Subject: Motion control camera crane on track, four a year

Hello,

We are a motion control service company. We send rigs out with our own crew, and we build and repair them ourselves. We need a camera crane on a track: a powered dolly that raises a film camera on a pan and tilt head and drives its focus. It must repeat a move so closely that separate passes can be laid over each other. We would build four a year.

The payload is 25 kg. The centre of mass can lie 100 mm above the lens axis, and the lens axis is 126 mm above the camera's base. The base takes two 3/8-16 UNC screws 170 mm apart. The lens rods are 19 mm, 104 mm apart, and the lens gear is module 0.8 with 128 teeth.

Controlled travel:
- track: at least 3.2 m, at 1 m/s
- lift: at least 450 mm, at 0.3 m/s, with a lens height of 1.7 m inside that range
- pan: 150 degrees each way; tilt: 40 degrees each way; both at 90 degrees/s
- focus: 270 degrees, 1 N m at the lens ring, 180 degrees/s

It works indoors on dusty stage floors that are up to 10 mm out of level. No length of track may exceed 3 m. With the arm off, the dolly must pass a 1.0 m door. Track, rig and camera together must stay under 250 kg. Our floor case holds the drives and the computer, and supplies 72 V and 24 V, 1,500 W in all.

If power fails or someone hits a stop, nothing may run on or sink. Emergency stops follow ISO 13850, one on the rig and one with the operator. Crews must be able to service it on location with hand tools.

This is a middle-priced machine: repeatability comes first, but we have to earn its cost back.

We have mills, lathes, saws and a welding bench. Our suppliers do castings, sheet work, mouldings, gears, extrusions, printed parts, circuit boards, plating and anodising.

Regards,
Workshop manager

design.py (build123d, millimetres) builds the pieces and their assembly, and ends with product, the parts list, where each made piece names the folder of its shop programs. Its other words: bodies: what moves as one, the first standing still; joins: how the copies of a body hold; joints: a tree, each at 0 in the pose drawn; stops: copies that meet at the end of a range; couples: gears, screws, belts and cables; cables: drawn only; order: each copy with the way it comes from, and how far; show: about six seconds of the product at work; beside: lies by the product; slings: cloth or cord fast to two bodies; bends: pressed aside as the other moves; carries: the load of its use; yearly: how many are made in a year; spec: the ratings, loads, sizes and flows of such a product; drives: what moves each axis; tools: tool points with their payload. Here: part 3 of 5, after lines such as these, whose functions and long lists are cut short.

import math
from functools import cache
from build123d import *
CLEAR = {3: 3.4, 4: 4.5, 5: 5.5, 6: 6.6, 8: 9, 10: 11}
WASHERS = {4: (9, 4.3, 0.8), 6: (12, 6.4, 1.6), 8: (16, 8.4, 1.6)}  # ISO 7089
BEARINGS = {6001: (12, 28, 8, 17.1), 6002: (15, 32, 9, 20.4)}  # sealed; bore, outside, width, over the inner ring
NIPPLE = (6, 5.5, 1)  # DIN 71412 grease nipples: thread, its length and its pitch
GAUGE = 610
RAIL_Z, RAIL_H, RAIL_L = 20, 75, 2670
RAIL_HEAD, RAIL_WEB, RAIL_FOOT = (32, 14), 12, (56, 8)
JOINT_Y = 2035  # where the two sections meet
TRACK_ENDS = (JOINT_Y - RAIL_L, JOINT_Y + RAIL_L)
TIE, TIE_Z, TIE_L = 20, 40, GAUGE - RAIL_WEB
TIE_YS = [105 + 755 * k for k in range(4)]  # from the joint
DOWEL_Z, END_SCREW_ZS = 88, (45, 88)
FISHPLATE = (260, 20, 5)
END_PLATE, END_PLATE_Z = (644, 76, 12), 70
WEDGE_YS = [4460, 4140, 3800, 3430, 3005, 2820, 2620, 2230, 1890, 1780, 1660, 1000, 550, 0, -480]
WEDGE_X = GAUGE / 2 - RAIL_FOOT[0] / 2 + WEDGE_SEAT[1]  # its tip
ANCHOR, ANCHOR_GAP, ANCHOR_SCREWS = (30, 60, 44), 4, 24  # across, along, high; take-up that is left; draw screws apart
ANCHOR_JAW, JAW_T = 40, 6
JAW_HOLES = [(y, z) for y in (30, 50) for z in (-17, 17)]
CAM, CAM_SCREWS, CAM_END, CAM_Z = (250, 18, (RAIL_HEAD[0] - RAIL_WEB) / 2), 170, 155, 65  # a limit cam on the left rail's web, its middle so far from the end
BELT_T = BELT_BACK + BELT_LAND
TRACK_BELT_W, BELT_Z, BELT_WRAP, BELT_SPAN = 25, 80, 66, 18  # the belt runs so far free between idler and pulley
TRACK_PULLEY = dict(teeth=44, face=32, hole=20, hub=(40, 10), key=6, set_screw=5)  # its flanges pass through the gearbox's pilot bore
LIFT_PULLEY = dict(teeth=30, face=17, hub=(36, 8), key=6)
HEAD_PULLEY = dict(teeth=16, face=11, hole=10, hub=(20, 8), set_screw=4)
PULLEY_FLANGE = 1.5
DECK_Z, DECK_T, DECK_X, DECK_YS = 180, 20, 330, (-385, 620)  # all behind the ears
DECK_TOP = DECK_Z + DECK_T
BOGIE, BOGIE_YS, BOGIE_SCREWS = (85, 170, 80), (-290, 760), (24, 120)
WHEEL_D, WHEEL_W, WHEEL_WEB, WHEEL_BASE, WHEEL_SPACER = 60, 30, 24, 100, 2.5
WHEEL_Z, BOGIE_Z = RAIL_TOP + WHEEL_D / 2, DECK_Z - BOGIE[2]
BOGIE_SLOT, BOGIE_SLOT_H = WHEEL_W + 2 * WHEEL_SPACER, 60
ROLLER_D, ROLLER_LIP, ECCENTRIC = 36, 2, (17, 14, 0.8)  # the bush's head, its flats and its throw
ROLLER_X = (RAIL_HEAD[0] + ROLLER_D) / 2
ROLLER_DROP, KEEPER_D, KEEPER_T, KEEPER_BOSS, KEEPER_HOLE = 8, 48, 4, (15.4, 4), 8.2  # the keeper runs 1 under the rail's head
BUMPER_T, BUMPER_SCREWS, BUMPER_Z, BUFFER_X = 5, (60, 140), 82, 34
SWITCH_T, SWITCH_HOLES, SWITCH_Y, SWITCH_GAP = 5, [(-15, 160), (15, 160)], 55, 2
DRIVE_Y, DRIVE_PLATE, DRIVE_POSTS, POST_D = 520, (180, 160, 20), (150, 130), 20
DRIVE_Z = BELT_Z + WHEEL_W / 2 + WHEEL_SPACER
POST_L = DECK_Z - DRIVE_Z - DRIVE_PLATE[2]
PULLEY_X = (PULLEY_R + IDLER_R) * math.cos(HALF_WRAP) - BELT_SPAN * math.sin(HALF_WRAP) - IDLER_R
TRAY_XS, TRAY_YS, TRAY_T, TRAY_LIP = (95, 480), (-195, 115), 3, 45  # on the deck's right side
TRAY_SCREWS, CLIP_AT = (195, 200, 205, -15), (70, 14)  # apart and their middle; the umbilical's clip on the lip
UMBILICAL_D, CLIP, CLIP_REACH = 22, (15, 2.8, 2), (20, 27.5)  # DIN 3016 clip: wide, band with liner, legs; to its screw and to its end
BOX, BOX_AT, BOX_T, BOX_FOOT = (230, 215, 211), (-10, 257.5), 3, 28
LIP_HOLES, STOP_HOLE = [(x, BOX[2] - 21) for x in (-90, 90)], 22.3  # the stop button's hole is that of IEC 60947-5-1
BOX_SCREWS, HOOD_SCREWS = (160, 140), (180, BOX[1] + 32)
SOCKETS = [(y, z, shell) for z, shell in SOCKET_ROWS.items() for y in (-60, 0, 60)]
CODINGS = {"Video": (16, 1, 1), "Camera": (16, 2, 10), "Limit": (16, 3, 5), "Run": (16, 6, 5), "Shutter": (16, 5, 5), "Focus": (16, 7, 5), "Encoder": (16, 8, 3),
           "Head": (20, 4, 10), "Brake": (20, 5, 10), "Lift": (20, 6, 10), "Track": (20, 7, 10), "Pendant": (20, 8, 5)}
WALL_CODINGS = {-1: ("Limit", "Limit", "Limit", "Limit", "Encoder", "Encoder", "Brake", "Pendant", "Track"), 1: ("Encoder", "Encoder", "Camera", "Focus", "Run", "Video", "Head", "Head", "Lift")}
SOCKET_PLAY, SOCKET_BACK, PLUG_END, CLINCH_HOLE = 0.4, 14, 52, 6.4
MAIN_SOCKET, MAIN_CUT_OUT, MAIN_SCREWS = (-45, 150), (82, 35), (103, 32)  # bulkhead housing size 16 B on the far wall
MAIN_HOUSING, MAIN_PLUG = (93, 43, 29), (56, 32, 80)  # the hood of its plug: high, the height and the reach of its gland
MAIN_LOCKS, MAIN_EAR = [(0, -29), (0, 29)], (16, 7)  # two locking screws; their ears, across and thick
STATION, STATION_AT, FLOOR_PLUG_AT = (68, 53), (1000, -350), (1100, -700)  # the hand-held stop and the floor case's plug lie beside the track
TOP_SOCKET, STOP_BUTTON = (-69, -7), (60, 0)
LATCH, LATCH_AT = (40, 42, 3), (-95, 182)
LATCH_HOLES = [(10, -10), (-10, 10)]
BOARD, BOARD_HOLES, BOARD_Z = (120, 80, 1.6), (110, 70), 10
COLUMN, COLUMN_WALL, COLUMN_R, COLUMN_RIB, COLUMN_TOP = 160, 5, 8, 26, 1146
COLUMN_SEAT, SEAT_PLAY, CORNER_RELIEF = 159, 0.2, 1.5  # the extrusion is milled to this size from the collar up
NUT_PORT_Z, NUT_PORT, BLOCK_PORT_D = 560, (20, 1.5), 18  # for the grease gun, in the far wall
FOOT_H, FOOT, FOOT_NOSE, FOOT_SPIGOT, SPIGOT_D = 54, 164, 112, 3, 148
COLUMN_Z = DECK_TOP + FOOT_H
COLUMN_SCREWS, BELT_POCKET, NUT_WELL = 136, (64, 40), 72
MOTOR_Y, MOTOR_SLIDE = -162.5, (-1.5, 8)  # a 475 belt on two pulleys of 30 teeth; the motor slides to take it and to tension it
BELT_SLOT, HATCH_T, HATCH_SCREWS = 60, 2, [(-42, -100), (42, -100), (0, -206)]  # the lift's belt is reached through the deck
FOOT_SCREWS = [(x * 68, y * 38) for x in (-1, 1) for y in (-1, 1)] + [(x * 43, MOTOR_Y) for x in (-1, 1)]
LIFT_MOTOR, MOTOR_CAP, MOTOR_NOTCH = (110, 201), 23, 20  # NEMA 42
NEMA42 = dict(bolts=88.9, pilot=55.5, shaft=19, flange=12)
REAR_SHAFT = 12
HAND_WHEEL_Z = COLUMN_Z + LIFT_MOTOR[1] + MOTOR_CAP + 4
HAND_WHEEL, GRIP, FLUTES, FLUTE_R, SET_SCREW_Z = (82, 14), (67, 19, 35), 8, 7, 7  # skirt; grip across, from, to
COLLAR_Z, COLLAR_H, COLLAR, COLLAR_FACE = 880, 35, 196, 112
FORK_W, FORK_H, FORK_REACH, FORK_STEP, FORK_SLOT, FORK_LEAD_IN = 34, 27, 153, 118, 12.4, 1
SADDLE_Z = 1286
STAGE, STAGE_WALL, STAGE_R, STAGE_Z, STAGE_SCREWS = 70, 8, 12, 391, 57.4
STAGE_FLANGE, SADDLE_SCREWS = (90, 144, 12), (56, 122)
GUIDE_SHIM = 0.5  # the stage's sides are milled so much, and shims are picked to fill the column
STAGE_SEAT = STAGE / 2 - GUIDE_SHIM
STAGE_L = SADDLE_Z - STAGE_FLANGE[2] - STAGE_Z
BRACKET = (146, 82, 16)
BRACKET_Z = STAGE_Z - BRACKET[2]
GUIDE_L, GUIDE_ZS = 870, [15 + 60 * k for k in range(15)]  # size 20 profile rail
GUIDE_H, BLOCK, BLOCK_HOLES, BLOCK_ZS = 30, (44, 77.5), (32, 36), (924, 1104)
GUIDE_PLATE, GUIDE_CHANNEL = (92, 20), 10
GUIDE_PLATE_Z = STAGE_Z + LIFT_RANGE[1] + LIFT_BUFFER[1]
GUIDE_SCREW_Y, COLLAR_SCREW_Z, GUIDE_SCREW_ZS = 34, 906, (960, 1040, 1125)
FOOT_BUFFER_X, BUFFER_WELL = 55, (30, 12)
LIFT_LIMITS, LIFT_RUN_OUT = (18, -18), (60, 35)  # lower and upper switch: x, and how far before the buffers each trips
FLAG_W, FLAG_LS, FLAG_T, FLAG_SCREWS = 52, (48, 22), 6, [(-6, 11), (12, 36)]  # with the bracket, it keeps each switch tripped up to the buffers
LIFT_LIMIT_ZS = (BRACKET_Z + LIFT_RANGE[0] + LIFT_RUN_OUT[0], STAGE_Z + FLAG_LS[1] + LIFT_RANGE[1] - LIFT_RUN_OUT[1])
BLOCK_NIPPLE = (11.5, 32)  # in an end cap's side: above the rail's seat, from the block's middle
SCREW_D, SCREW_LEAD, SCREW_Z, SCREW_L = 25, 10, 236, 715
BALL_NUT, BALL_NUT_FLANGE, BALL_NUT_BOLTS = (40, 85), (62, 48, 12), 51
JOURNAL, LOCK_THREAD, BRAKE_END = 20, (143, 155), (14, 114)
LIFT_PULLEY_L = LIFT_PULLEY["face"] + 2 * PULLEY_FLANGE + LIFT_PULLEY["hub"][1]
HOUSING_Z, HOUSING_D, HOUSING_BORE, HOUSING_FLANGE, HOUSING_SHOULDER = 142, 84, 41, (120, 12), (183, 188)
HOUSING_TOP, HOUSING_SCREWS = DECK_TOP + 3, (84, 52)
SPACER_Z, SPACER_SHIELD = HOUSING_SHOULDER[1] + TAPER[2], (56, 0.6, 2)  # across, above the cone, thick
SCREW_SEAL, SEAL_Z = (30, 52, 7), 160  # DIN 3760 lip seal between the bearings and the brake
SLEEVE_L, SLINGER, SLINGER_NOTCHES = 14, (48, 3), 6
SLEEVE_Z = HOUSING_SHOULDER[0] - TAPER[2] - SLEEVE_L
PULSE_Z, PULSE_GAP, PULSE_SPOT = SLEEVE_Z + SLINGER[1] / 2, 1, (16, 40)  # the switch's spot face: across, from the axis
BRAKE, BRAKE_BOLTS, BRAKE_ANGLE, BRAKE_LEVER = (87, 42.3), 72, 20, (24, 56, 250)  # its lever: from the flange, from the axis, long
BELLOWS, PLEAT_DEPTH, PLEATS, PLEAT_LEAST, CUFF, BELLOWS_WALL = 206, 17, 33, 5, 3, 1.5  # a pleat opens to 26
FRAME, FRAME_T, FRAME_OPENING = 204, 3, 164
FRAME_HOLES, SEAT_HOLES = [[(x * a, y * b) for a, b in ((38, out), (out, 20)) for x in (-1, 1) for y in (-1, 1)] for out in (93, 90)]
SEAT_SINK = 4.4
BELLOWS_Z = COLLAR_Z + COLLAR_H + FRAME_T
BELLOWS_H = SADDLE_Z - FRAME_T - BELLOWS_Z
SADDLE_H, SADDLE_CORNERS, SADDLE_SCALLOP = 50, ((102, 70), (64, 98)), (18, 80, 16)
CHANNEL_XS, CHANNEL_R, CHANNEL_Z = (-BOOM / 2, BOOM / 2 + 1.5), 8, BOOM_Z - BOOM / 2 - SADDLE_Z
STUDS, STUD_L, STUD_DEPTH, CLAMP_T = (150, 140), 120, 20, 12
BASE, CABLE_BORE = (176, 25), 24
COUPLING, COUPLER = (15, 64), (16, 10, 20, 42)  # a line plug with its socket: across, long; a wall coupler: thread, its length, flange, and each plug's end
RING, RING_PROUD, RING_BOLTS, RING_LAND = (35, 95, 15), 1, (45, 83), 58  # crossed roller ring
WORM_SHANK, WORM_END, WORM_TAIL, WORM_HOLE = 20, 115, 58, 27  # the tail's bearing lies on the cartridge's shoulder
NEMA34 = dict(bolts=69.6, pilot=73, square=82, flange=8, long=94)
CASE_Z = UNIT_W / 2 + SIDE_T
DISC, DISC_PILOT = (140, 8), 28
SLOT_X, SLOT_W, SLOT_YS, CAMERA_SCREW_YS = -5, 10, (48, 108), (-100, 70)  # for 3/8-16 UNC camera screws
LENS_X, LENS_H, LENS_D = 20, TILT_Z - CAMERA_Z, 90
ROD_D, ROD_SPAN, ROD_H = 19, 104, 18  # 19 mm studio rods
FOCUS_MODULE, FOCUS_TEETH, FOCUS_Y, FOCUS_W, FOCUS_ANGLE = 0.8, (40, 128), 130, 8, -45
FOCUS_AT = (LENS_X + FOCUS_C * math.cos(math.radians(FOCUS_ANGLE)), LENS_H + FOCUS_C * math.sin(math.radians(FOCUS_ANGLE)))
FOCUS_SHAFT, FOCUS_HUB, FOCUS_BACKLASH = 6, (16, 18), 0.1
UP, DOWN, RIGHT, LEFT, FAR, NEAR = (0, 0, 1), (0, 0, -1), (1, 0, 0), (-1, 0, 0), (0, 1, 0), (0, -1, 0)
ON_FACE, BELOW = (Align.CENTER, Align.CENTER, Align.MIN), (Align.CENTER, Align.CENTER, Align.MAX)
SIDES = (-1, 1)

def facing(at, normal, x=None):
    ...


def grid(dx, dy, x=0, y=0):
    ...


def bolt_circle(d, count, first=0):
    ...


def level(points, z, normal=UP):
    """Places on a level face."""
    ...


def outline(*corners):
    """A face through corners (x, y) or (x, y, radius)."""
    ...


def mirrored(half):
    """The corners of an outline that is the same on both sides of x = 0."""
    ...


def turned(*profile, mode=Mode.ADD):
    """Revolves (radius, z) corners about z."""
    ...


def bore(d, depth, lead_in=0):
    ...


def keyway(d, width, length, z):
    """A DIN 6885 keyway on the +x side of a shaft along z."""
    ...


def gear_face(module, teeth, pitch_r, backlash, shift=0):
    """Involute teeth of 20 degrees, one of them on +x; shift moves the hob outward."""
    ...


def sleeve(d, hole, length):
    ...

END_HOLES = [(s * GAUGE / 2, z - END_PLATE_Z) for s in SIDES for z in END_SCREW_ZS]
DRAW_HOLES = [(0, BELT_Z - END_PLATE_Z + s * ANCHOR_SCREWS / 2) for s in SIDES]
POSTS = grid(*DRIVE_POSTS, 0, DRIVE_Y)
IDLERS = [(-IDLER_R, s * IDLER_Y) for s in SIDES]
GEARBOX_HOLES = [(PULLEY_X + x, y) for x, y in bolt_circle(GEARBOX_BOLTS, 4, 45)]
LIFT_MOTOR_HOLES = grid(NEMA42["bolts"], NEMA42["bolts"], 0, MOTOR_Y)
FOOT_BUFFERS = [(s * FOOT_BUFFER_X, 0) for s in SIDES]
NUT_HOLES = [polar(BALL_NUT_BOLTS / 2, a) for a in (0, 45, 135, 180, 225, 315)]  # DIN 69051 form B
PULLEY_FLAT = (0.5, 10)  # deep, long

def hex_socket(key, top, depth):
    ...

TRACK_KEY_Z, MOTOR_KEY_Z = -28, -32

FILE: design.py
def make_head_motor():
    """A round size 34 stepper with an encoder; the shaft points to +z."""
    side, long = NEMA34["square"], NEMA34["long"]
    with BuildPart() as motor:
        with BuildSketch():
            RectangleRounded(side, side, 5)
            with GridLocations(NEMA34["bolts"], NEMA34["bolts"], 2, 2):
                Circle(2.75, mode=Mode.SUBTRACT)
        extrude(amount=-NEMA34["flange"])
        turned((0, 2), (NEMA34["pilot"] / 2, 2), (NEMA34["pilot"] / 2, -1), (side / 2 - 1, -1), (side / 2 - 1, 3 - long), (side / 2 - 4, -long), (26, -long), (26, -long - 16), (0, -long - 16))
        with Locations((0, 0, 2)):
            bore(HEAD_PULLEY["hole"] + 0.1, long)
    return motor.part


def make_head_motor_plug():
    with BuildPart() as plug:
        with Locations((-16, -NEMA34["square"] / 2 - 11, -30)):
            Box(52, 24, 26)
        fillet(plug.edges().filter_by(Axis.Z), 8)
    return plug.part


def make_head_rotor():
    d = HEAD_PULLEY["hole"]
    with BuildPart() as rotor:
        with Locations((0, 0, WORM_END - CASE_Z)):
            Cylinder(d / 2, WORM_END - CASE_Z + NEMA34["long"] - 3, align=BELOW)
        with Locations((d / 2 - PULLEY_FLAT[0], 0, WORM_END - CASE_Z)):
            Box(2, 8, PULLEY_FLAT[1], align=(Align.MIN, Align.CENTER, Align.MAX), mode=Mode.SUBTRACT)
    return rotor.part


PULLEY_KEY_Z, BRAKE_KEY_Z = -LIFT_PULLEY_L / 2, HOUSING_Z - 15 - SCREW_Z


def make_ball_screw():
    """Its ends are machined to order; the shoulder is at z = 0."""
    (end, low), lock, top = BRAKE_END, LOCK_THREAD[0] - SCREW_Z, BEARINGS[6002]
    with BuildPart() as screw:
        turned((0, low - SCREW_Z), (end / 2, low - SCREW_Z), (end / 2, lock), (JOURNAL / 2, lock), (JOURNAL / 2, 0), (SCREW_D / 2, 0), (SCREW_D / 2, SCREW_L - 3), (top[3] / 2, SCREW_L),
               (top[0] / 2, SCREW_L), (top[0] / 2, SCREW_L + top[2] - 0.3), (0, SCREW_L + top[2] - 0.3))
        keyway(JOURNAL, 6, 25, PULLEY_KEY_Z)
        keyway(end, 5, 16, BRAKE_KEY_Z)
        with Locations((0, 0, SCREW_L + top[2] - 0.3)):
            bore(8, 16)
    return screw.part


NUT_NIPPLE = facing((0, BALL_NUT_FLANGE[1] / 2, -BALL_NUT_FLANGE[2] / 2), FAR)


def make_ball_nut():
    (d, long), (flange, flats, thick) = BALL_NUT, BALL_NUT_FLANGE
    with BuildPart() as nut:
        Cylinder(flange / 2, thick, align=BELOW)
        Box(flange, flats, thick, align=BELOW, mode=Mode.INTERSECT)
        with Locations(*level(NUT_HOLES, 0)):
            bore(CLEAR[6], thick)
        with Locations(NUT_NIPPLE):
            bore(NIPPLE[0], NIPPLE[1] + 2)
        Cylinder(d / 2 - 0.01, long - thick, align=ON_FACE)
        Hole(SCREW_D / 2 + 0.2)
    return nut.part


def make_lock_nut():
    with BuildPart() as nut:
        add(sleeve(32, JOURNAL, 9.6))
        with PolarLocations(16, 4):
            Box(4, 4, 20, mode=Mode.SUBTRACT)
    return nut.part


def make_brake():
    """Flange, armature and coil; the disc's room lies between the first two. The yoke of the hand release springs back when its lever is let go."""
    (d, long), (z, reach, _) = BRAKE, BRAKE_LEVER
    with BuildPart() as brake:
        turned((12.5, 0), (d / 2, 0), (d / 2, 6), (32, 6), (32, 12.1), (d / 2, 12.1), (d / 2, long - 1), (d / 2 - 1, long), (12.5, long), (12.5, 12.1), (31.5, 12.1), (31.5, 6), (12.5, 6))
        with Locations(*level(bolt_circle(BRAKE_BOLTS, 3, 90), 0)):
            Cylinder(4, 13, align=ON_FACE)
            Hole(2.15)
        with BuildSketch(Plane.XY.offset(z)):
            Circle(d / 2 + 3.5)
            Circle(d / 2 + 1, mode=Mode.SUBTRACT)
            with Locations((0, -6)):
                Rectangle(2 * d, d, align=(Align.CENTER, Align.MIN), mode=Mode.INTERSECT)
        extrude(amount=7, both=True)
        for s in SIDES:
            barrel((s * (d / 2 - 1), 0, z), (s * (d / 2 + 5), 0, z), 8)
        barrel((0, d / 2 + 1.5, z), (0, reach, z), 13)
        barrel((0, reach - 10, z), (0, reach, z), 8, Mode.SUBTRACT)
    return brake.part


def make_brake_lever():
    """Reaches out behind the deck, under the hand wheel."""
    long = BRAKE_LEVER[2]
    with BuildPart() as lever:
        turned((0, -8), (4, -8), (4, 0), (5, 0), (5, long - 50), (8, long - 50), (11, long - 6), (8, long), (0, long))
    return lever.part


def make_brake_disc():
    with BuildPart() as disc:
        turned((BRAKE_END[0] / 2, 6.05), (31, 6.05), (31, 12.05), (12, 12.05), (12, 24), (BRAKE_END[0] / 2, 24))
        Box(BRAKE_END[0] / 2 + 2.3, 5, 60, align=(Align.MIN, Align.CENTER, Align.CENTER), mode=Mode.SUBTRACT)
    return disc.part


def guide_section(play):
    return outline(*mirrored([(10 + play, -play), (10 + play, 8), (7.3 + play, 10), (7.3 + play, 12), (10 + play, 14), (10 + play, 16.6 + play), (9, 17.5 + play)]))


def make_guide_rail():
    """Its seat is at z = 0, and it runs along y."""
    with BuildPart() as rail:
        with BuildSketch(Plane.XZ):
            add(guide_section(0))
        extrude(amount=-GUIDE_L)
        with Locations(*[(0, y, 17.5) for y in GUIDE_ZS]):
            bore(6, 17.5)
            bore(9.5, 8.5)
    return rail.part


BLOCK_NIPPLES = [facing((s * (BLOCK[0] / 2 - 0.7), BLOCK_NIPPLE[1], BLOCK_NIPPLE[0]), (s, 0, 0)) for s in SIDES]


def make_guide_block():
    """One end cap has a grease port in each side."""
    with BuildPart() as block:
        with Locations((0, 0, GUIDE_H)):
            Box(BLOCK[0], 50.5, GUIDE_H - 4.6, align=BELOW)
        with Locations((0, 0, GUIDE_H - 1.2)):  # the end caps
            Box(BLOCK[0] - 1.4, BLOCK[1], GUIDE_H - 5.8, align=BELOW)
        with BuildSketch(Plane.XZ):
            add(guide_section(0.05))
        extrude(amount=BLOCK[1], both=True, mode=Mode.SUBTRACT)
        with Locations(*level(grid(*BLOCK_HOLES), GUIDE_H)):
            bore(5, 6)
        with Locations(*BLOCK_NIPPLES):
            bore(NIPPLE[0], NIPPLE[1] + 2)
    return block.part


def make_bellows():
    """Front and sides fold in turn. The pleats bunch toward the bottom under their own weight."""
    crest, root, folds = BELLOWS / 2, BELLOWS / 2 - PLEAT_DEPTH, 2 * PLEATS
    gain = (BELLOWS_H - 2 * CUFF - folds * PLEAT_LEAST / 2) / folds ** 2
    rings = [(root, root, 0), (root, root, CUFF), *[(*(crest, root)[::1 - 2 * (k % 2)], CUFF + k * PLEAT_LEAST / 2 + gain * k * k) for k in range(1, folds)], (root, root, BELLOWS_H - CUFF), (root, root, BELLOWS_H)]

    def ring(x, y, z, inset):
        x, y, c = x - inset, y - inset, 6
        return Wire.make_polygon([(a, b, z) for a, b in mirrored([(x - c, -y), (x, c - y), (x, y - c), (x - c, y)])])

    with BuildPart() as bellows:
        add(Solid.make_loft([ring(*r, 0) for r in rings], ruled=True))
        add(Solid.make_loft([ring(*r, BELLOWS_WALL) for r in rings], ruled=True), mode=Mode.SUBTRACT)
    return bellows.part


def make_rod_end():
    """The ball's centre is the origin, its bore runs along y, and the stud points down."""
    with BuildPart() as body:
        Cylinder(12, 9, rotation=(90, 0, 0))
        turned((0, -10), (4.4, -10), (4.4, -13), (4, -17), (4, -41), (3.2, -42), (0, -42))
        Sphere(7.97, mode=Mode.SUBTRACT)
    return body.part


def make_rod_end_ball():
    with BuildPart() as ball:
        Sphere(7.94)
        Box(16, 12, 16, mode=Mode.INTERSECT)
        Cylinder(4, 12, rotation=(90, 0, 0), mode=Mode.SUBTRACT)
    return ball.part


def make_lock_pin():
    grip = FORK_W + 0.5
    with BuildPart() as pin:
        turned((0, -grip - 8), (3, -grip - 8), (3.98, -grip - 7), (3.98, 0), (6, 0), (6, 2.5), (0, 2.5))
        with Locations(*[(s * 3.1, 0, -grip - 1.2) for s in SIDES]):
            Sphere(1.5)
    return pin.part

def make_lock_pin_handle():
    with BuildPart() as handle:
        turned((0, 2.5), (6, 2.5), (6, 11), (10, 15), (10, 19), (8.5, 20.5), (0, 20.5))
    return handle.part


def make_lock_pin_button():
    with BuildPart() as button:
        turned((0, 20.5), (4, 20.5), (4, 24), (3, 25), (0, 25))
    return button.part


def make_star_knob():
    with BuildPart() as knob:
        with BuildSketch(Plane.XY.offset(19)) as star:
            Circle(25)
            with PolarLocations(28, 7):
                Circle(7.5, mode=Mode.SUBTRACT)
            fillet(star.vertices(), 3)
        extrude(amount=15)
        Cylinder(9, 19, align=ON_FACE)
        with Locations(facing((0, 0, 0), DOWN)):
            bore(10, 18)
    return knob.part


def make_socket(shell, poles, _):
    r = shell / 2
    with BuildPart() as socket:
        turned((0, -SOCKET_BACK), (r, -SOCKET_BACK), (r, 0), (r + 2.5, 0), (r + 2.5, 3), (r, 3), (r, 12), (0, 12))
        with Locations(*level(bolt_circle(shell - 7, poles) if poles > 1 else [(0, 0)], 12)):
            bore(2, 8)
    return socket.part


def locking_ears(z, thick, hole):
    with BuildSketch(Plane.XY.offset(z)) as ears:
        SlotCenterPoint((0, 0), MAIN_LOCKS[1], MAIN_EAR[0])
        with Locations(*MAIN_LOCKS):
            Circle(hole / 2, mode=Mode.SUBTRACT)
    extrude(ears.sketch, amount=thick)


def make_main_socket():
    """Bulkhead housing size 16 B with its insert, and two lugs for the hood's locking screws."""
    with BuildPart() as socket:
        for wide, high, r, deep in ((113, MAIN_HOUSING[1], 4, 4), (*MAIN_HOUSING[:2], 5, MAIN_HOUSING[2]), (78, 34, 3, -SOCKET_BACK)):
            with BuildSketch():
                RectangleRounded(wide, high, r)
            extrude(amount=deep)
        locking_ears(MAIN_HOUSING[2], -2 * MAIN_EAR[1], 6)
        with Locations(*level(grid(*MAIN_SCREWS), 4)):
            bore(CLEAR[4], 4)
    return socket.part


def make_main_plug():
    """The umbilical's hood, with its gland on +x."""
    high, entry, reach = MAIN_PLUG
    with BuildPart() as hood:
        with BuildSketch():
            RectangleRounded(*MAIN_HOUSING[:2], 5)
        extrude(amount=high)
        fillet(hood.edges().group_by(Axis.Z)[-1], 4)
        barrel((0, 0, entry), (reach, 0, entry), UMBILICAL_D + 10)
        locking_ears(0, MAIN_EAR[1], CLEAR[6])
    return hood.part


def make_cable_clip():
    """The umbilical runs along y."""
    (wide, wall, legs), r = CLIP, UMBILICAL_D / 2
    with BuildPart() as clip:
        barrel((0, -wide / 2, r + wall), (0, wide / 2, r + wall), 2 * (r + wall))
        block(0, CLIP_REACH[1], -wide / 2, wide / 2, 0, legs)
        barrel((0, -wide, r + wall), (0, wide, r + wall), 2 * r, Mode.SUBTRACT)
        with Locations((CLIP_REACH[0], 0, legs)):
            bore(WASHERS[6][1], legs)
    return clip.part


def make_stop_station():
    """Its gland is on -y."""
    side, high = STATION
    with BuildPart() as station:
        with BuildSketch():
            RectangleRounded(side, side, 5)
        extrude(amount=high)
        fillet(station.edges().group_by(Axis.Z)[-1], 2)
        barrel((0, 0, 14), (0, -side / 2 - 20, 14), 20)
    return station.part


def make_station_button():
    with BuildPart() as button:
        turned((0, 0), (15, 0), (15, 10), (9, 10), (9, 18), (20, 18), (20, 26), (14, 31), (0, 32))
    return button.part


def make_coupling(d, long):
    """A line plug and its socket, screwed together."""
    half = [(0, 0), (0.3 * d, 0), (0.45 * d, 0.1 * long), (0.45 * d, 0.4 * long), (d / 2, 0.4 * long)]
    with BuildPart() as coupling:
        turned(*half, *[(r, long - z) for r, z in half[::-1]])
    return coupling.part


def make_coupler():
    """A wall coupler with a line plug screwed on each side; its flange stands on z = 0."""
    (d, long, flange, end), r = COUPLER, COUPLING[0] / 2
    plug = [(r, 14), (r, 22), (r - 1, 22), (r - 1, end - 6), (r - 3, end), (0, end)]
    with BuildPart() as coupler:
        turned(*[(x, -z) for x, z in plug[::-1]], (r, -long), (d / 2, -long), (d / 2, 0), (flange / 2, 0), (flange / 2, 3), (r, 3), *plug)
    return coupler.part


def make_cable_bush():
    """Its flange is shut in between the output disc and the wheel hub."""
    r, top = CABLE_BORE / 2, DISC[1] + 10 - RING_PROUD
    with BuildPart() as bush:
        turned((r - 2, -2), (r + 3, -2), (r + 3, 0), (r + 0.04, 0), (r + 0.04, top), (r - 2, top))
    return bush.part


def make_plug(shell, *_):
    r = shell / 2
    with BuildPart() as plug:
        turned((0, 12), (r, 12), (r, 4), (r + 1.5, 4), (r + 1.5, 22), (r + 2.5, 22), (r + 2.5, 41), (r - 2, 43), (r - 3, PLUG_END), (0, PLUG_END))
    return plug.part


def make_dust_cap(shell, *_):
    r = shell / 2
    with BuildPart() as cap:
        turned((0, 12), (r, 12), (r, 4), (r + 1.5, 4), (r + 1.5, 14), (0, 14))
    return cap.part


def make_stop_button():
    with BuildPart() as button:
        turned((0, -40), (9.5, -40), (9.5, -13), (11, -13), (11, 0), (15, 0), (15, 10), (9, 10), (9, 18), (20, 18), (20, 26), (14, 31), (0, 32))
    return button.part


# ---------------------------------------------------------------- The camera that it carries, with its origin on the platform at the pan axis

def block(x0, x1, y0, y1, z0, z1, r=0, mode=Mode.ADD):
    """A box between limits, with its edges along y rounded."""
    with BuildSketch(Plane.XZ.offset(-y1)) as face:
        with Locations(((x0 + x1) / 2, (z0 + z1) / 2)):
            RectangleRounded(x1 - x0, z1 - z0, r) if r else Rectangle(x1 - x0, z1 - z0)
    extrude(face.sketch, amount=y1 - y0, mode=mode)


def barrel(start, end, d, mode=Mode.ADD):
    way = Vector(end) - Vector(start)
    with Locations(facing(start, way)):
        Cylinder(d / 2, way.length, align=ON_FACE, mode=mode)


RODS = [LENS_X + s * ROD_SPAN / 2 for s in SIDES]
CAMERA_FRONT, MATTE_Y, MATTE_FRONT, BRIDGE_H = 85, 205, 305, 30
LOBES, LOBE_R = [(-175, 270), (-5, 404)], 150
VIDEO_SOCKETS = [(-36, 207), (-33, 186), (-77, 153), (-80, 120), (-26, 124), (-26, 141)]


@cache
def make_camera_body():
    with BuildPart() as body:
        with BuildSketch(Plane.YZ.offset(-66)):
            add(outline((-145, BRIDGE_H), (CAMERA_FRONT, BRIDGE_H), (CAMERA_FRONT, 218, 10), (-10, 218, 10), (-145, 112, 10)))
        extrude(amount=166)
        block(-83, -66, -135, 60, 4, 98, 5)  # side cover
        block(-54, 30, -157, -145, 3, 40, 3)  # electronics
        block(-42, -8, -161, -157, 13, 24, 4)
        block(-88, -72, -150, -135, 6, 30, 2)
        with BuildSketch(Plane.XZ.offset(-25)):  # video assist
            add(outline((-92, 102, 6), (-18, 102, 6), (-18, 232, 8), (-52, 232, 4), (-86, 216, 8), (-108, 150, 20)))
        extrude(amount=150)
        for x, z in VIDEO_SOCKETS:
            barrel((x, -125, z), (x, -137, z), 15)
        for x, z in VIDEO_SOCKETS[:2]:
            barrel((x, -130, z), (x, -137, z), 10, Mode.SUBTRACT)
        barrel((-29, -125, 160), (-29, -135, 160), 21)
        with Locations(*[(-72 + 2.5 * k, -125, 208 - 10 * k) for k in range(4)]):
            Box(9, 4, 5)
        barrel((-102, -5, 230), (-60, -5, 230), 32)
        barrel((100, 45, 190), (160, 45, 190), 56)  # finder
        barrel((135, 45, 190), (135, -45, 255), 46)
        barrel((140, -45, 262), (165, -45, 262), 100)
        barrel((105, -105, 128), (105, -80, 128), 78)
        barrel((LENS_X, CAMERA_FRONT, LENS_H), (LENS_X, MATTE_Y, LENS_H), LENS_D)
        for y in (FOCUS_Y - 17, FOCUS_Y + FOCUS_W + 9.2):  # the focus ring turns between these
            barrel((LENS_X, y, LENS_H), (LENS_X, y + 7.8, LENS_H), LENS_D + 6)
    return body.part


def make_bridge_plate():
    """The camera's base, with the lens rods."""
    with BuildPart() as plate:
        block(-66, 100, -145, CAMERA_FRONT, 0, BRIDGE_H)
        for x in RODS:
            barrel((x, CAMERA_FRONT, ROD_H), (x, MATTE_Y + 50, ROD_H), ROD_D)
        with Locations(*level([(SLOT_X, y) for y in CAMERA_SCREW_YS], 0, DOWN)):
            bore(9.525, 12)
    return plate.part


def make_magazine():
    (y0, z0), (y1, z1) = LOBES
    with BuildPart() as magazine:
        with BuildSketch(Plane.YZ.offset(-2)):
            SlotCenterPoint(((y0 + y1) / 2, (z0 + z1) / 2), LOBES[0], 2 * LOBE_R)
        extrude(amount=80)
        fillet(magazine.faces().filter_by(Axis.X).edges(), 7)
        with BuildSketch(Plane.YZ.offset(78)):  # lid
            SlotCenterPoint(((y0 + y1) / 2, (z0 + z1) / 2), LOBES[0], 2 * LOBE_R - 24)
        extrude(amount=12, taper=35)
        with BuildSketch(Plane.YZ.offset(-2)):  # drive housing and throat
            add(outline((y0 - 70, z0 - 20, 20), (y0 + 20, z0 - 110, 20), (y1, 200, 10), (y1 + 70, z1, 20), (y1 - 20, z1 + 75, 20), (y0 - 55, z0 + 150, 10)))
        extrude(amount=-12)
        for y, z in LOBES:  # torque motors
            barrel((-30, y, z), (-2, y, z), 136)
            barrel((-30, y, z), (-27, y, z), 96, Mode.SUBTRACT)
            barrel((-32, y, z), (-27, y, z), 44)
        with BuildSketch(Plane.YZ.offset(-2)):  # handle
            add(outline((y0 - 40, z0 + 135), (y1 - 45, z1 + 135), (y1 - 60, z1 + 158, 8), (y0 - 50, z0 + 175, 8)))
        extrude(amount=22)
        with BuildSketch(Plane.YZ.offset(-14)):  # the fingers' room under it
            add(outline((y0 - 30, z0 + 125, 8), (y0 - 10, z0 + 95, 8), (y1 - 70, z1 + 55, 8), (y1 - 85, z1 + 90, 8)))
        extrude(amount=30, mode=Mode.SUBTRACT)
        add(make_camera_body(), mode=Mode.SUBTRACT)
    return magazine.part


def make_matte_box():
    left, right, low, high = -140, 160, 35, 232
    with BuildPart() as box:
        block(left, right, MATTE_Y, MATTE_FRONT, low, high, 14)
        block(left + 4, right - 4, MATTE_Y + 35, MATTE_FRONT, low + 4, high - 4, 10, Mode.SUBTRACT)
        barrel((LENS_X, MATTE_Y + 3, LENS_H), (LENS_X, MATTE_Y + 35, LENS_H), 120, Mode.SUBTRACT)
        block(left + 12, -84, MATTE_Y - 16, MATTE_Y, low + 12, high - 26, 4)  # filter stages, with their knobs
        for k in range(7):
            barrel((-110, MATTE_Y - 16, 66 + 19.5 * k), (-110, MATTE_Y - 26, 66 + 19.5 * k), 14)
        block(RODS[0] - 16, RODS[1] + 16, MATTE_Y + 10, MATTE_Y + 35, 4, low + 1, 6)
        for x in RODS:
            barrel((x, MATTE_Y, ROD_H), (x, MATTE_FRONT, ROD_H), ROD_D, Mode.SUBTRACT)
        with BuildSketch(Plane.YZ.offset(left + 8)):  # top flag and its wings
            Polygon((MATTE_FRONT - 20, high - 1), (MATTE_FRONT, high - 1), (MATTE_FRONT + 45, high + 42), (MATTE_FRONT + 42, high + 44), align=None)
        extrude(amount=right - left - 16)
        for x, s in ((left + 10, -1), (right - 10, 1)):
            with BuildSketch(Plane.XZ.offset(-MATTE_FRONT - 3)):
                Polygon((x, high + 6), (x + s * 20, high + 40), (x + s * 44, high - 38), (x + s * 7, high - 38), align=None)
            extrude(amount=5)
    return box.part


def make_accessory_arm():
    with BuildPart() as arm:
        barrel((-36, -65, 232), (-36, -65, 246), 24)
        barrel((-36, -65, 240), (-59, -65, 330), 17)
        barrel((-61, -85, 340), (-61, -45, 340), 27)
        barrel((-62, -52, 338), (-82, -52, 296), 24)
        block(-104, -64, -62, -40, 286, 304, 3)
        block(-105, -97, -60, -42, 274, 324, 2)
        block(-104, -62, -62, -40, 271, 278, 2)
    return arm.part


def make_focus_ring():
    with BuildPart() as ring:
        extrude(gear_face(FOCUS_MODULE, FOCUS_TEETH[1], FOCUS_MODULE * FOCUS_TEETH[1] / 2, FOCUS_BACKLASH), amount=FOCUS_W)
        with Locations((0, 0, -9)):
            Cylinder(LENS_D / 2 + 3, FOCUS_W + 18, align=ON_FACE)
        Hole(LENS_D / 2 + 0.05)
    return ring.part


FOCUS_MOTOR_Y = FOCUS_Y + FOCUS_HUB[1] + 1


def make_focus_motor():
    """Its collar clamps the right rod; the slit and the thumb screw are left off"""
    (x, z), y = FOCUS_AT, FOCUS_MOTOR_Y
    with BuildPart() as motor:
        barrel((x, y, z), (x, y + 50, z), 32)
        block(RODS[1] - 14, RODS[1] + 14, y + 10, y + 32, ROD_H - 14, z - 8, 6)
        barrel((RODS[1], y, ROD_H), (RODS[1], y + 50, ROD_H), ROD_D, Mode.SUBTRACT)
        barrel((x, y, z), (x, y + 20, z), FOCUS_SHAFT + 0.1, Mode.SUBTRACT)
    return motor.part


def make_focus_shaft():
    with BuildPart() as shaft:
        Cylinder(FOCUS_SHAFT / 2, FOCUS_HUB[1] + 20, align=ON_FACE)
        with Locations((FOCUS_SHAFT / 2 - 0.5, 0, 0)):
            Box(2, 6, FOCUS_HUB[1], align=(Align.MIN, Align.CENTER, Align.MIN), mode=Mode.SUBTRACT)
    return shaft.part


def make_camera_screw():
    with BuildPart() as screw:
        turned((0, -22), (9.525 / 2, -22), (9.525 / 2, 0), (8, 0), (8, 11), (7, 12), (0, 12))
        hex_socket(7.94, 12, 6)
    return screw.part


# ---------------------------------------------------------------- Places, bodies and the order of assembly

AT, BODIES, GROUPS, JOINS, JOINTS, COUPLES, FASTENERS = {}, {"track": []}, [], [], [], [], {}
CAP, BUTTON, SUNK, GRUB, SOFT_GRUB, STUD = "ISO4762", "ISO7380", "ISO10642", "ISO4026", "set screw with brass tip", "ROD"
SCREW_NAMES = {CAP: "Cap screw", BUTTON: "Button screw", SUNK: "Countersunk screw", GRUB: "Set screw", SOFT_GRUB: "Brass-tip screw", STUD: "Clamp stud"}


def point(place, *at):
    return [round(v, 3) for v in (place * Pos(*at)).position]


def way(place, along=UP):
    return tuple(round(v, 5) + 0 for v in (place * Pos(*along)).position - place.position)


def on(frame, points, z, normal=UP):
    return [frame * place for place in level(points, z, normal)]


def copies(name, body, *places):
    """Gives copies of a piece their places and their body, and returns their names."""
    first = len(AT.setdefault(name, []))
    AT[name] += places
    names = [f"{name}-{first + k + 1}" for k in range(len(places))]
    BODIES.setdefault(body, []).extend(names)
    return names


def last(name):
    return f"{name}-{len(AT[name])}"


def step(names, source, travel):
    return [{"put": names, "from": list(source), "travel": travel}]


def fit(name, body, places, source=None, travel=60, joined=None):
    """Steps that bring copies in, each along its own z unless it is said where from."""
    ways = {}
    for place in places:
        ways.setdefault(source or way(place), []).extend(copies(name, body, place))
        JOINS.extend([[last(name), *joined]] if joined else [])
    return [s for source, names in ways.items() for s in step(names, source, travel)]


def fit_unit(place, parts, source=None, travel=60):
    """The parts of a bought unit, {name: body}, go in together."""
    return step([copies(name, body, place)[0] for name, body in parts.items()], source or way(place), travel)


def screws(standard, m, length, body, places, sunk=0):
    name = f"{SCREW_NAMES[standard]} M{m}x{length}"
    FASTENERS[name] = standard, m, length
    return fit(name, body, places, travel=length + sunk + 2)


def washered(m, length, body, places):
    """Cap screws on washers."""
    return fit(f"Washer M{m}", body, places, travel=20) + screws(CAP, m, length, body, [place * Pos(0, 0, WASHERS[m][2]) for place in places])


def group(name, steps, source, travel):
    GROUPS.append({"group": name, "steps": steps})
    return step([f"@{name}"], source, travel)


def laid(name, body, place, how):
    return [{"put": copies(name, body, place), "in_place": how}]


def hinge(body, base, place):
    JOINTS.append({"name": body, "type": "hinge", "on": base, "moves": body, "at": point(place, 0, 0, 0), "axis": list(way(place))})


def bearing(size, place, outer, inner, travel=40):
    return fit_unit(place, {f"Bearing {size} outer": outer, f"Bearing {size} inner": inner}, travel=travel)


def sensor(d, body, face, wall):
    """An inductive switch with its lock nut on a wall that ends so far behind its face."""
    return fit(f"Switch M{d}", body, [face]) + fit(f"Switch nut M{d}", body, [face * Pos(0, 0, wall)])


# Track

SECTIONS = [Pos(0, JOINT_Y) * Rot(0, 0, a) for a in (180, 0)]


def track_section(name, section, source, travel):
    steps = fit("Tie", "track", [section * Pos(0, y, TIE_Z) for y in TIE_YS])
    for s in SIDES:
        steps += fit("Rail", "track", [section * Pos(s * GAUGE / 2, 0, RAIL_Z)], way(section, (s, 0, 0)))
        steps += screws(CAP, 8, 30, "track", [section * facing((s * (GAUGE + RAIL_WEB) / 2, y, TIE_Z), (s, 0, 0)) for y in TIE_YS[1:]])
    return group(name, steps, source, travel)


def lay_track():
    steps = []
    for s in SIDES:
        steps += fit("Wedge", "track", [facing((s * WEDGE_X, y, 0), (0, s, 0), (-s, 0, 0)) for y in WEDGE_YS], UP)
    steps += track_section("rear section", SECTIONS[0], UP, 100)
    steps += fit("Rail dowel", "track", [facing((s * GAUGE / 2, JOINT_Y - 12, DOWEL_Z), FAR) for s in SIDES])
    steps += track_section("far section", SECTIONS[1], FAR, 20)
    for s in SIDES:
        web = facing((s * (GAUGE + RAIL_WEB) / 2, JOINT_Y, TIE_Z), (s, 0, 0), FAR)
        steps += fit("Fishplate", "track", [web]) + screws(CAP, 8, 35, "track", on(web, [(e * TIE_YS[0], 0) for e in SIDES], FISHPLATE[2]))
    for s, end in zip(SIDES, TRACK_ENDS):
        cam = facing(((RAIL_WEB - GAUGE) / 2, end - s * CAM_END, CAM_Z), RIGHT, FAR)
        steps += fit("Limit cam", "track", [cam]) + screws(SUNK, 5, 20, "track", on(cam, [(e * CAM_SCREWS / 2, 0) for e in SIDES], CAM[2]))
    rails = {(-1, False): 2, (1, False): 1, (-1, True): 3, (1, True): 4}
    JOINS.extend([f"Wedge-{k + 1}", f"Rail-{rails[s, y > JOINT_Y]}", "rests"] for k, (s, y) in enumerate((s, y) for s in SIDES for y in WEDGE_YS))
    return steps


def close_track():
    steps = laid("Track belt", "track", Pos(0, DRIVE_Y, BELT_Z), "threaded")
    for s, section, end in zip(SIDES, SECTIONS, TRACK_ENDS):
        plate = section * facing((0, RAIL_L, END_PLATE_Z), FAR, LEFT)
        anchor = Pos(0, end - s * ANCHOR_GAP, BELT_Z) * Rot(180 * (s > 0), 0, 0)
        jaw = anchor * facing((BELT_T / 2, ANCHOR[1] - ANCHOR_JAW / 2, 0), RIGHT, FAR)
        steps += fit("End plate", "track", [plate]) + screws(CAP, 6, 25, "track", on(plate, END_HOLES, END_PLATE[2]))
        steps += fit("Belt anchor", "track", [anchor], way(anchor, LEFT)) + screws(CAP, 6, 25, "track", on(plate, DRAW_HOLES, END_PLATE[2]))
        steps += fit("Belt jaw", "track", [jaw], joined=("Track belt-1", "clamp")) + screws(CAP, 4, 20, "track", [anchor * facing((BELT_T / 2 + JAW_T, y, z), RIGHT) for y, z in JAW_HOLES])
    return steps


# Dolly

def wheel(place, runs_on, source, travel):
    """A wheel on its two bearings, and a spacer on each side."""
    body = f"wheel {len(AT.get('Wheel', [])) + 1}"
    steps = fit("Wheel", body, [place])
    for k, side in enumerate((place, place * Rot(180, 0, 0))):
        steps += fit("Wheel sleeve", "dolly", [side * Pos(0, 0, BEARINGS[6001][2] - WHEEL_W / 2)]) if k else []
        steps += bearing(6001, side * Pos(0, 0, WHEEL_W / 2 - BEARINGS[6001][2]), body, "dolly")
        JOINS.append([last("Bearing 6001 outer"), last("Wheel"), "press"])
        steps += fit("Wheel spacer", "dolly", [side * Pos(0, 0, WHEEL_W / 2)])
    hinge(body, "dolly", place)
    COUPLES.append({"follows": body, "drive": "track", "between": [last("Wheel"), runs_on], "friction": True})
    return group(body, steps, source, travel)


LIMITS = []  # where each limit switch's sensing face lies


def bogie(x, y):
    """The left bogies are guided by side rollers; the right ones float."""
    left, end = x < 0, 1 if y > 0 else -1
    frame, rail = Pos(x, y) * Rot(0, 0, 0 if left else 180), "Rail-2" if left else "Rail-1"
    steps = fit("Bogie", "dolly", [frame * Pos(0, 0, BOGIE_Z)])
    for s in SIDES:
        axle = frame * facing((0, s * WHEEL_BASE / 2, WHEEL_Z), LEFT)
        steps += wheel(axle, rail, DOWN, 70) + fit("Wheel axle", "dolly", [axle * Pos(0, 0, BOGIE[0] / 2)], travel=90)
    for s in SIDES:
        stud = frame * facing((s * ROLLER_X, 0, BOGIE_Z), DOWN)
        if left:
            body, bush = f"side roller {len(AT.get('Roller tyre', [])) + 1}", stud * Pos(0, -ECCENTRIC[2])
            seat = bush * Pos(0, 0, ROLLER_DROP)
            roller = fit("Roller tyre", body, [seat]) + bearing(6001, seat, body, "dolly")
            JOINS.append([last("Bearing 6001 outer"), last("Roller tyre"), "press"])
            steps += fit("Eccentric bush", "dolly", [bush]) + group(body, roller, DOWN, 30)
            hinge(body, "dolly", seat * Pos(0, 0, BEARINGS[6001][2] / 2))
            COUPLES.append({"follows": body, "drive": "track", "between": [last("Roller tyre"), rail], "friction": True})
        else:
            steps += fit("Keeper spacer", "dolly", [stud])
        under = stud * Pos(0, 0, ROLLER_DROP + BEARINGS[6001][2] + KEEPER_BOSS[1] + KEEPER_T)
        steps += fit("Keeper", "dolly", [facing(under.position, UP, way(frame, (s, 0, 0)))], DOWN) + screws(CAP, 8, 40, "dolly", [under])
    face = y + end * (BOGIE[1] / 2 + BUMPER_T)
    out = lambda inboard, z: facing((x + (inboard if left else -inboard), face, z), (0, end, 0))
    steps += fit("Bumper plate", "dolly", [facing((x, face - end * BUMPER_T / 2, 0), NEAR if left else FAR, RIGHT if left else LEFT)], (0, end, 0))
    steps += screws(CAP, 6, 16, "dolly", [out(s * BUMPER_SCREWS[0] / 2, BUMPER_SCREWS[1]) for s in SIDES]) + fit("Track buffer", "dolly", [out(BUFFER_X, BUMPER_Z)])
    steps += fit("Buffer nut", "dolly", on(out(BUFFER_X, BUMPER_Z), [(0, 0)], -BUMPER_T, DOWN), travel=15)
    if left:
        side, reach = BOGIE[0] / 2 + SWITCH_T, RAIL_WEB / 2 + CAM[2] + SWITCH_GAP
        steps += fit("Switch plate", "dolly", [facing((x + side - SWITCH_T / 2, y, 0), (end, 0, 0), (0, end, 0))], RIGHT)
        steps += screws(CAP, 6, 16, "dolly", [facing((x + side, y + dy, z), RIGHT) for dy, z in SWITCH_HOLES])
        LIMITS.append(facing((x + reach, y + end * SWITCH_Y, CAM_Z), RIGHT))
        steps += sensor(12, "dolly", LIMITS[-1], side - reach)
    return group(f"bogie {len(AT['Bogie'])}", steps, DOWN, 60)


def pulley_on_shaft(name, size, body, place, source, tip, grub):
    """The set screw's tip lies so far from the axis."""
    steps = fit(name, body, [place], source)
    high = size["face"] + 2 * PULLEY_FLANGE + size["hub"][1] / 2
    return steps + screws(GRUB, *grub, body, [place * facing((tip + grub[1], 0, high), RIGHT)])


def key(name, body, shaft, d, width, z):
    return fit(name, body, [shaft * Pos(d / 2 - 0.6 * width, 0, z)], way(shaft, RIGHT), 20)


TRACK_DRIVE = Pos(PULLEY_X, DRIVE_Y, DRIVE_Z + DRIVE_PLATE[2])


def track_drive():
    plate, body, d = Pos(0, DRIVE_Y, DRIVE_Z), "track pulley", TRACK_PULLEY["hole"]
    steps = fit("Drive post", "dolly", level(POSTS, DECK_Z - POST_L), DOWN) + screws(CAP, 8, 25, "dolly", level(POSTS, DECK_TOP - 9), 9)
    steps += fit("Drive plate", "dolly", [plate], DOWN) + screws(CAP, 8, 25, "dolly", on(plate, grid(*DRIVE_POSTS), 9, DOWN), 9)
    motor = fit_unit(TRACK_DRIVE, {"Track motor": "dolly", "Track motor shaft": body}) + key("Key 6x36", body, TRACK_DRIVE, d, 6, TRACK_KEY_Z)
    motor += pulley_on_shaft("Track pulley", TRACK_PULLEY, body, Pos(PULLEY_X, DRIVE_Y, BELT_Z - TRACK_PULLEY["face"] / 2 - PULLEY_FLANGE), DOWN, d / 2 + 2.4, (5, 8))
    steps += group("track motor", motor, UP, 160) + screws(CAP, 6, 25, "dolly", on(plate, GEARBOX_HOLES, 7, DOWN), 7)
    hinge(body, "dolly", TRACK_DRIVE)
    COUPLES.append({"follows": body, "drive": "track", "between": ["Track pulley-1", "Track belt-1"], "friction": True})
    for axle in level([(x, DRIVE_Y + y) for x, y in IDLERS], BELT_Z, DOWN):
        steps += wheel(axle, "Track belt-1", LEFT, 100) + fit("Idler axle", "dolly", [axle * Pos(0, 0, BOGIE_SLOT / 2)])
    return steps


BOX_PLACE = Pos(*BOX_AT, DECK_TOP)
WALL_SOCKETS = {s: [BOX_PLACE * facing((s * BOX[0] / 2, y, z), (s, 0, 0)) for y, z, _ in SOCKETS] for s in SIDES}
LID_SOCKET, FLOOR_CASE_SOCKET = BOX_PLACE * Pos(*TOP_SOCKET, BOX[2]), BOX_PLACE * facing((MAIN_SOCKET[0], BOX[1] / 2, MAIN_SOCKET[1]), FAR, RIGHT)


def sockets(kinds, places):
    steps = []
    for kind, place in zip(kinds, places):
        steps += fit(f"{kind} socket", "dolly", [place]) + fit(f"Socket nut M{CODINGS[kind][0]}", "dolly", [place * facing((0, 0, -BOX_T), DOWN)], travel=15)
    return steps


def junction_box():
    latch = BOX_PLACE * facing((LATCH_AT[0], -BOX[1] / 2, LATCH_AT[1]), NEAR, RIGHT)
    steps = fit("Board spacer", "dolly", on(BOX_PLACE, grid(*BOARD_HOLES), 0)) + fit("Junction board", "dolly", [BOX_PLACE * Pos(0, 0, BOARD_Z)])
    steps += screws(CAP, 3, 20, "dolly", on(BOX_PLACE, grid(*BOARD_HOLES), BOARD_Z + BOARD[2]))
    steps += fit("Box side", "dolly", [BOX_PLACE * Rot(0, 0, a) for a in (180, 0)]) + screws(BUTTON, 5, 12, "dolly", on(BOX_PLACE, grid(*BOX_SCREWS), BOX_T))
    back = fit("Box back", "dolly", [BOX_PLACE])
    back += fit("Clinch nut", "dolly", [BOX_PLACE * facing((x, BOX[1] / 2 - BOX_T, z), NEAR) for x, z in LIP_HOLES], joined=("Box back-1", "press"))
    back += fit("Main socket", "dolly", [FLOOR_CASE_SOCKET]) + screws(BUTTON, 4, 12, "dolly", on(FLOOR_CASE_SOCKET, grid(*MAIN_SCREWS), 4))
    back += fit("Nut M4", "dolly", on(FLOOR_CASE_SOCKET, grid(*MAIN_SCREWS), -BOX_T, DOWN), travel=15)
    steps += sockets(WALL_CODINGS[-1] + WALL_CODINGS[1], WALL_SOCKETS[-1] + WALL_SOCKETS[1]) + group("box back", back, UP, 230)
    hood = fit("Box hood", "dolly", [BOX_PLACE]) + sockets(["Shutter"], [LID_SOCKET])
    hood += fit("Stop button", "dolly", [BOX_PLACE * Pos(*STOP_BUTTON, BOX[2])]) + fit("Stop button nut", "dolly", on(BOX_PLACE, [STOP_BUTTON], BOX[2] - BOX_T, DOWN))
    hood += fit("Corner plate", "dolly", [latch]) + screws(BUTTON, 5, 12, "dolly", on(latch, LATCH_HOLES, LATCH[2]))
    hood += fit("Nut M5", "dolly", on(latch, LATCH_HOLES, -BOX_T, DOWN), travel=15)
    steps += group("box hood", hood, UP, 230) + screws(BUTTON, 5, 12, "dolly", on(BOX_PLACE, grid(*HOOD_SCREWS), BOX_T))
    return steps + screws(BUTTON, 5, 10, "dolly", [BOX_PLACE * facing((x, BOX[1] / 2 + BOX_T, z), FAR) for x, z in LIP_HOLES])


PLUGS = {kind: {"Shutter": "Orange plug", "Pendant": "Dust cap"}.get(kind, f"{kind} plug") for kind in CODINGS}
MAIN_HOOD = FLOOR_CASE_SOCKET * Pos(0, 0, MAIN_HOUSING[2])
CLIP_PLACE = facing((TRAY_XS[1], CLIP_AT[0], DECK_TOP + CLIP_AT[1]), RIGHT, UP)


def plug_in():
    steps = [s for kind, plug in PLUGS.items() for s in fit(plug, "dolly", list(AT[f"{kind} socket"]), travel=20)] + fit("Main plug", "dolly", [MAIN_HOOD], travel=20)
    steps += screws(CAP, 6, 16, "dolly", on(MAIN_HOOD, MAIN_LOCKS, MAIN_EAR[1]))
    steps += fit("Cable tray", "dolly", [Pos(0, 0, DECK_TOP)], travel=20) + screws(BUTTON, 5, 12, "dolly", level(grid(*TRAY_SCREWS), DECK_TOP + TRAY_T))
    steps += fit("Cable clip", "dolly", [CLIP_PLACE]) + screws(BUTTON, 6, 16, "dolly", on(CLIP_PLACE, [(CLIP_REACH[0], 0)], CLIP[2]))
    return steps + fit("Clip nut", "dolly", on(CLIP_PLACE, [(CLIP_REACH[0], 0)], -TRAY_T, DOWN), travel=15)


# Column and lift

LIFT_PULLEY_Z, LIFT_DRIVE = SCREW_Z - LIFT_PULLEY_L, Pos(0, MOTOR_Y, COLUMN_Z)


def stage():
    steps = fit("Stage tube", "lift", [Pos(0, 0, STAGE_Z)]) + fit("Stage flange", "lift", [Pos(0, 0, STAGE_Z + STAGE_L)], joined=("Stage tube-1", "weld"))
    for s in SIDES:
        seat, wall = [facing((s * x, 0, z), (s, 0, 0), (0, s, 0)) for x, z in ((STAGE_SEAT, STAGE_Z), (COLUMN / 2 - COLUMN_WALL - GUIDE_SHIM, GUIDE_PLATE_Z))]
        steps += fit("Guide rail", "lift", [seat]) + screws(CAP, 5, 16, "lift", on(seat, [(0, z) for z in GUIDE_ZS], 9), 9)
        blocks = [seat * Pos(0, z - STAGE_Z) * Rot(0, 0, turn) for z, turn in zip(BLOCK_ZS, (0, 180))]
        steps += fit("Guide block", "dolly", blocks, DOWN, GUIDE_L)
        steps += fit("Grease nipple", "dolly", [block * port for block in blocks for port in BLOCK_NIPPLES if way(block * port) == FAR], travel=15)
        steps += fit("Guide plate", "dolly", [wall]) + screws(CAP, 5, 10, "dolly", on(wall, [p for z in BLOCK_ZS for p in grid(*BLOCK_HOLES, 0, z - GUIDE_PLATE_Z)], -5.2), 6)
        steps += fit("Lift buffer", "dolly", [wall * facing((GUIDE_SCREW_Y, 0, -GUIDE_PLATE[1] / 2), NEAR)])
    flag = facing((0, STAGE / 2, STAGE_Z), NEAR, RIGHT)
    steps += fit("Limit flag", "lift", [flag], FAR) + screws(SUNK, 5, 12, "lift", on(flag, FLAG_SCREWS, -FLAG_T, DOWN))
    return group("stage", steps, UP, SCREW_L)


BRAKE_PLACE = facing((0, 0, HOUSING_Z), DOWN, RIGHT) * Rot(0, 0, BRAKE_ANGLE)
PULSE_FACE = facing((-SLINGER[0] / 2 - PULSE_GAP, 0, PULSE_Z), LEFT)

def lift_screw():
    body, screw, top = "lift screw", Pos(0, 0, SCREW_Z), SCREW_Z + SCREW_L
    steps = step(copies("Ball screw", body, screw) + copies("Ball nut", "lift", Pos(0, 0, BRACKET_Z)), UP, 60) + fit("Grease nipple", "lift", [Pos(0, 0, BRACKET_Z) * NUT_NIPPLE], travel=15)
    steps += fit("Nut bracket", "lift", [Pos(0, 0, BRACKET_Z)], travel=SCREW_L) + screws(CAP, 6, 25, "lift", level(NUT_HOLES, BRACKET_Z - BALL_NUT_FLANGE[2], DOWN))
    steady = fit("Steady", "dolly", [Pos(0, 0, top)]) + bearing(6002, facing((0, 0, top + BEARINGS[6002][2]), DOWN), "dolly", body)
    JOINS.append([last("Bearing 6002 outer"), "Steady-1", "press"])
    steps += group("steady", steady, UP, 30) + washered(8, 16, body, [Pos(0, 0, top + BEARINGS[6002][2])])
    steps += stage() + screws(CAP, 5, 20, "lift", level(grid(STAGE_SCREWS, STAGE_SCREWS), BRACKET_Z + 5.5, DOWN), 6)
    foot = fit("Column foot", "dolly", [Pos(0, 0, DECK_TOP)]) + fit("Foot buffer", "dolly", level(FOOT_BUFFERS, COLUMN_Z + FOOT_SPIGOT - BUFFER_WELL[1])) + lift_motor()
    steps += key("Key 6x25", body, screw, JOURNAL, 6, PULLEY_KEY_Z) + group("foot", foot, DOWN, 160)
    steps += fit("Screw pulley", body, [Pos(0, 0, LIFT_PULLEY_Z)], DOWN, 130) + fit("Screw spacer", body, [Pos(0, 0, SPACER_Z)], DOWN, 100)
    steps += laid("Lift belt", "dolly", Pos(0, 0, LIFT_PULLEY_Z + PULLEY_FLANGE + LIFT_PULLEY["face"] / 2) * Rot(0, 0, -90), "threaded")
    housing = fit("Bearing housing", "dolly", [Pos(0, 0, HOUSING_Z)])
    for seat in (facing((0, 0, HOUSING_SHOULDER[0]), DOWN), Pos(0, 0, HOUSING_SHOULDER[1])):
        housing += fit_unit(seat, {"Taper cup": "dolly", "Taper cone": body})
        JOINS.append([last("Taper cup"), "Bearing housing-1", "press"])
    housing += fit("Screw seal", "dolly", [facing((0, 0, SEAL_Z + SCREW_SEAL[2]), DOWN)], joined=("Bearing housing-1", "press"))
    steps += group("screw bearings", housing, DOWN, 100) + screws(CAP, 8, 30, "dolly", level(grid(*HOUSING_SCREWS), HOUSING_TOP - HOUSING_FLANGE[1], DOWN))
    steps += fit("Seal sleeve", body, [Pos(0, 0, SLEEVE_Z)], DOWN) + fit("Lock nut", body, [facing((0, 0, SLEEVE_Z), DOWN)])
    steps += sensor(8, "dolly", PULSE_FACE, PULSE_SPOT[1] - SLINGER[0] / 2 - PULSE_GAP) + key("Key 5x16", body, screw, BRAKE_END[0], 5, BRAKE_KEY_Z)
    steps += step(copies("Brake", "dolly", BRAKE_PLACE) + copies("Brake disc", body, BRAKE_PLACE * Rot(0, 0, -BRAKE_ANGLE)), DOWN, 60)
    steps += screws(CAP, 4, 50, "dolly", on(BRAKE_PLACE, bolt_circle(BRAKE_BOLTS, 3, 90), BRAKE[1]))
    hinge(body, "dolly", screw)
    COUPLES.append({"follows": body, "drive": "lift", "ratio": -360 / SCREW_LEAD, "between": ["Ball screw-1", "Ball nut-1"], "unit": True})
    hinge("lift rotor", "dolly", LIFT_DRIVE)
    COUPLES.append({"follows": "lift rotor", "drive": body, "between": ["Motor pulley-1", "Screw pulley-1"], "belt": "Lift belt-1"})
    return steps


def lift_motor():
    """Its M6 screws leave 1.3 each way in the flange's holes, for the belt's tension."""
    body, d, wheel_at = "lift rotor", NEMA42["shaft"], Pos(0, MOTOR_Y, HAND_WHEEL_Z)
    motor = step(copies("Lift motor", "dolly", LIFT_DRIVE) + copies("Lift motor cap", "dolly", LIFT_DRIVE * Pos(0, 0, LIFT_MOTOR[1])) + copies("Lift rotor", body, LIFT_DRIVE), UP, 60)
    motor += key("Key 6x25", body, LIFT_DRIVE, d, 6, MOTOR_KEY_Z) + pulley_on_shaft("Motor pulley", LIFT_PULLEY, body, Pos(0, MOTOR_Y, LIFT_PULLEY_Z), DOWN, d / 2 + 2.4, (5, 6))
    motor += fit("Hand wheel", body, [wheel_at]) + screws(GRUB, 6, 12, body, [wheel_at * facing((REAR_SHAFT / 2 - 0.5 + 12, 0, SET_SCREW_Z), RIGHT)], 25)
    return group("lift motor", motor, UP, 60) + washered(6, 25, "dolly", level(LIFT_MOTOR_HOLES, COLUMN_Z + NEMA42["flange"]))


def column():
    wall = lambda x, zs: [facing((s * x, e * GUIDE_SCREW_Y, z), (s, 0, 0)) for s in SIDES for e in SIDES for z in zs]
    steps = lift_screw() + fit("Column", "dolly", [Pos(0, 0, COLUMN_Z)], travel=SADDLE_Z - COLUMN_Z + 10)
    steps += screws(CAP, 8, 60, "dolly", level(grid(COLUMN_SCREWS, COLUMN_SCREWS), DECK_TOP + 14, DOWN), 14)
    steps += fit("Guide shim", "dolly", AT["Guide plate"], UP, COLUMN_TOP - GUIDE_PLATE_Z + 5)
    collar = fit("Collar", "dolly", [Pos(0, 0, COLLAR_Z)]) + fit("Bellows seat", "dolly", [Pos(0, 0, BELLOWS_Z - FRAME_T)])
    collar += screws(CAP, 4, 35, "dolly", level(SEAT_HOLES, COLLAR_Z + SEAT_SINK, DOWN), 5)
    steps += group("collar", collar, UP, 420) + screws(CAP, 6, 30, "dolly", wall(COLLAR / 2 - 7, [COLLAR_SCREW_Z]), 7)
    steps += screws(BUTTON, 6, 16, "dolly", wall(COLUMN_SEAT / 2, GUIDE_SCREW_ZS)) + fit("Port plug", "dolly", [facing((0, COLUMN / 2, NUT_PORT_Z), FAR)], travel=15)
    for x, z in zip(LIFT_LIMITS, LIFT_LIMIT_ZS):
        LIMITS.append(facing((x, BRACKET[1] / 2 + SWITCH_GAP, z), FAR))
        steps += sensor(12, "dolly", LIMITS[-1], (COLUMN - BRACKET[1]) / 2 - SWITCH_GAP)
    steps += fit("Bellows", "dolly", [Pos(0, 0, BELLOWS_Z)], travel=400, joined=("Bellows seat-1", "glue"))
    saddle = fit("Saddle", "lift", [Pos(0, 0, SADDLE_Z)]) + fit("Bellows frame", "lift", [Pos(0, 0, SADDLE_Z - FRAME_T)], DOWN, joined=("Bellows-1", "glue"))
    saddle += screws(BUTTON, 4, 10, "lift", level(FRAME_HOLES, SADDLE_Z - FRAME_T, DOWN))
    saddle += screws(STUD, 10, STUD_L, "lift", level(grid(*STUDS), SADDLE_Z + SADDLE_H - STUD_DEPTH + STUD_L)) + fit("Stud nut", "lift", level(grid(*STUDS), SADDLE_Z + SADDLE_H), travel=STUD_L)
    steps += group("saddle", saddle, UP, 60) + screws(CAP, 10, 25, "lift", level(grid(*SADDLE_SCREWS), SADDLE_Z + CHANNEL_Z - 10.5), 11)
    steps = group("column", steps, UP, 120) + screws(CAP, 10, 40, "dolly", level(FOOT_SCREWS, DECK_Z, DOWN))
    steps += fit("Belt hatch", "dolly", [Pos(0, 0, DECK_Z - HATCH_T)], DOWN, 15) + screws(BUTTON, 5, 10, "dolly", level(HATCH_SCREWS, DECK_Z - HATCH_T, DOWN))
    return steps + fit("Brake lever", "dolly", [BRAKE_PLACE * facing((0, BRAKE_LEVER[1], BRAKE_LEVER[0]), FAR)], travel=15)
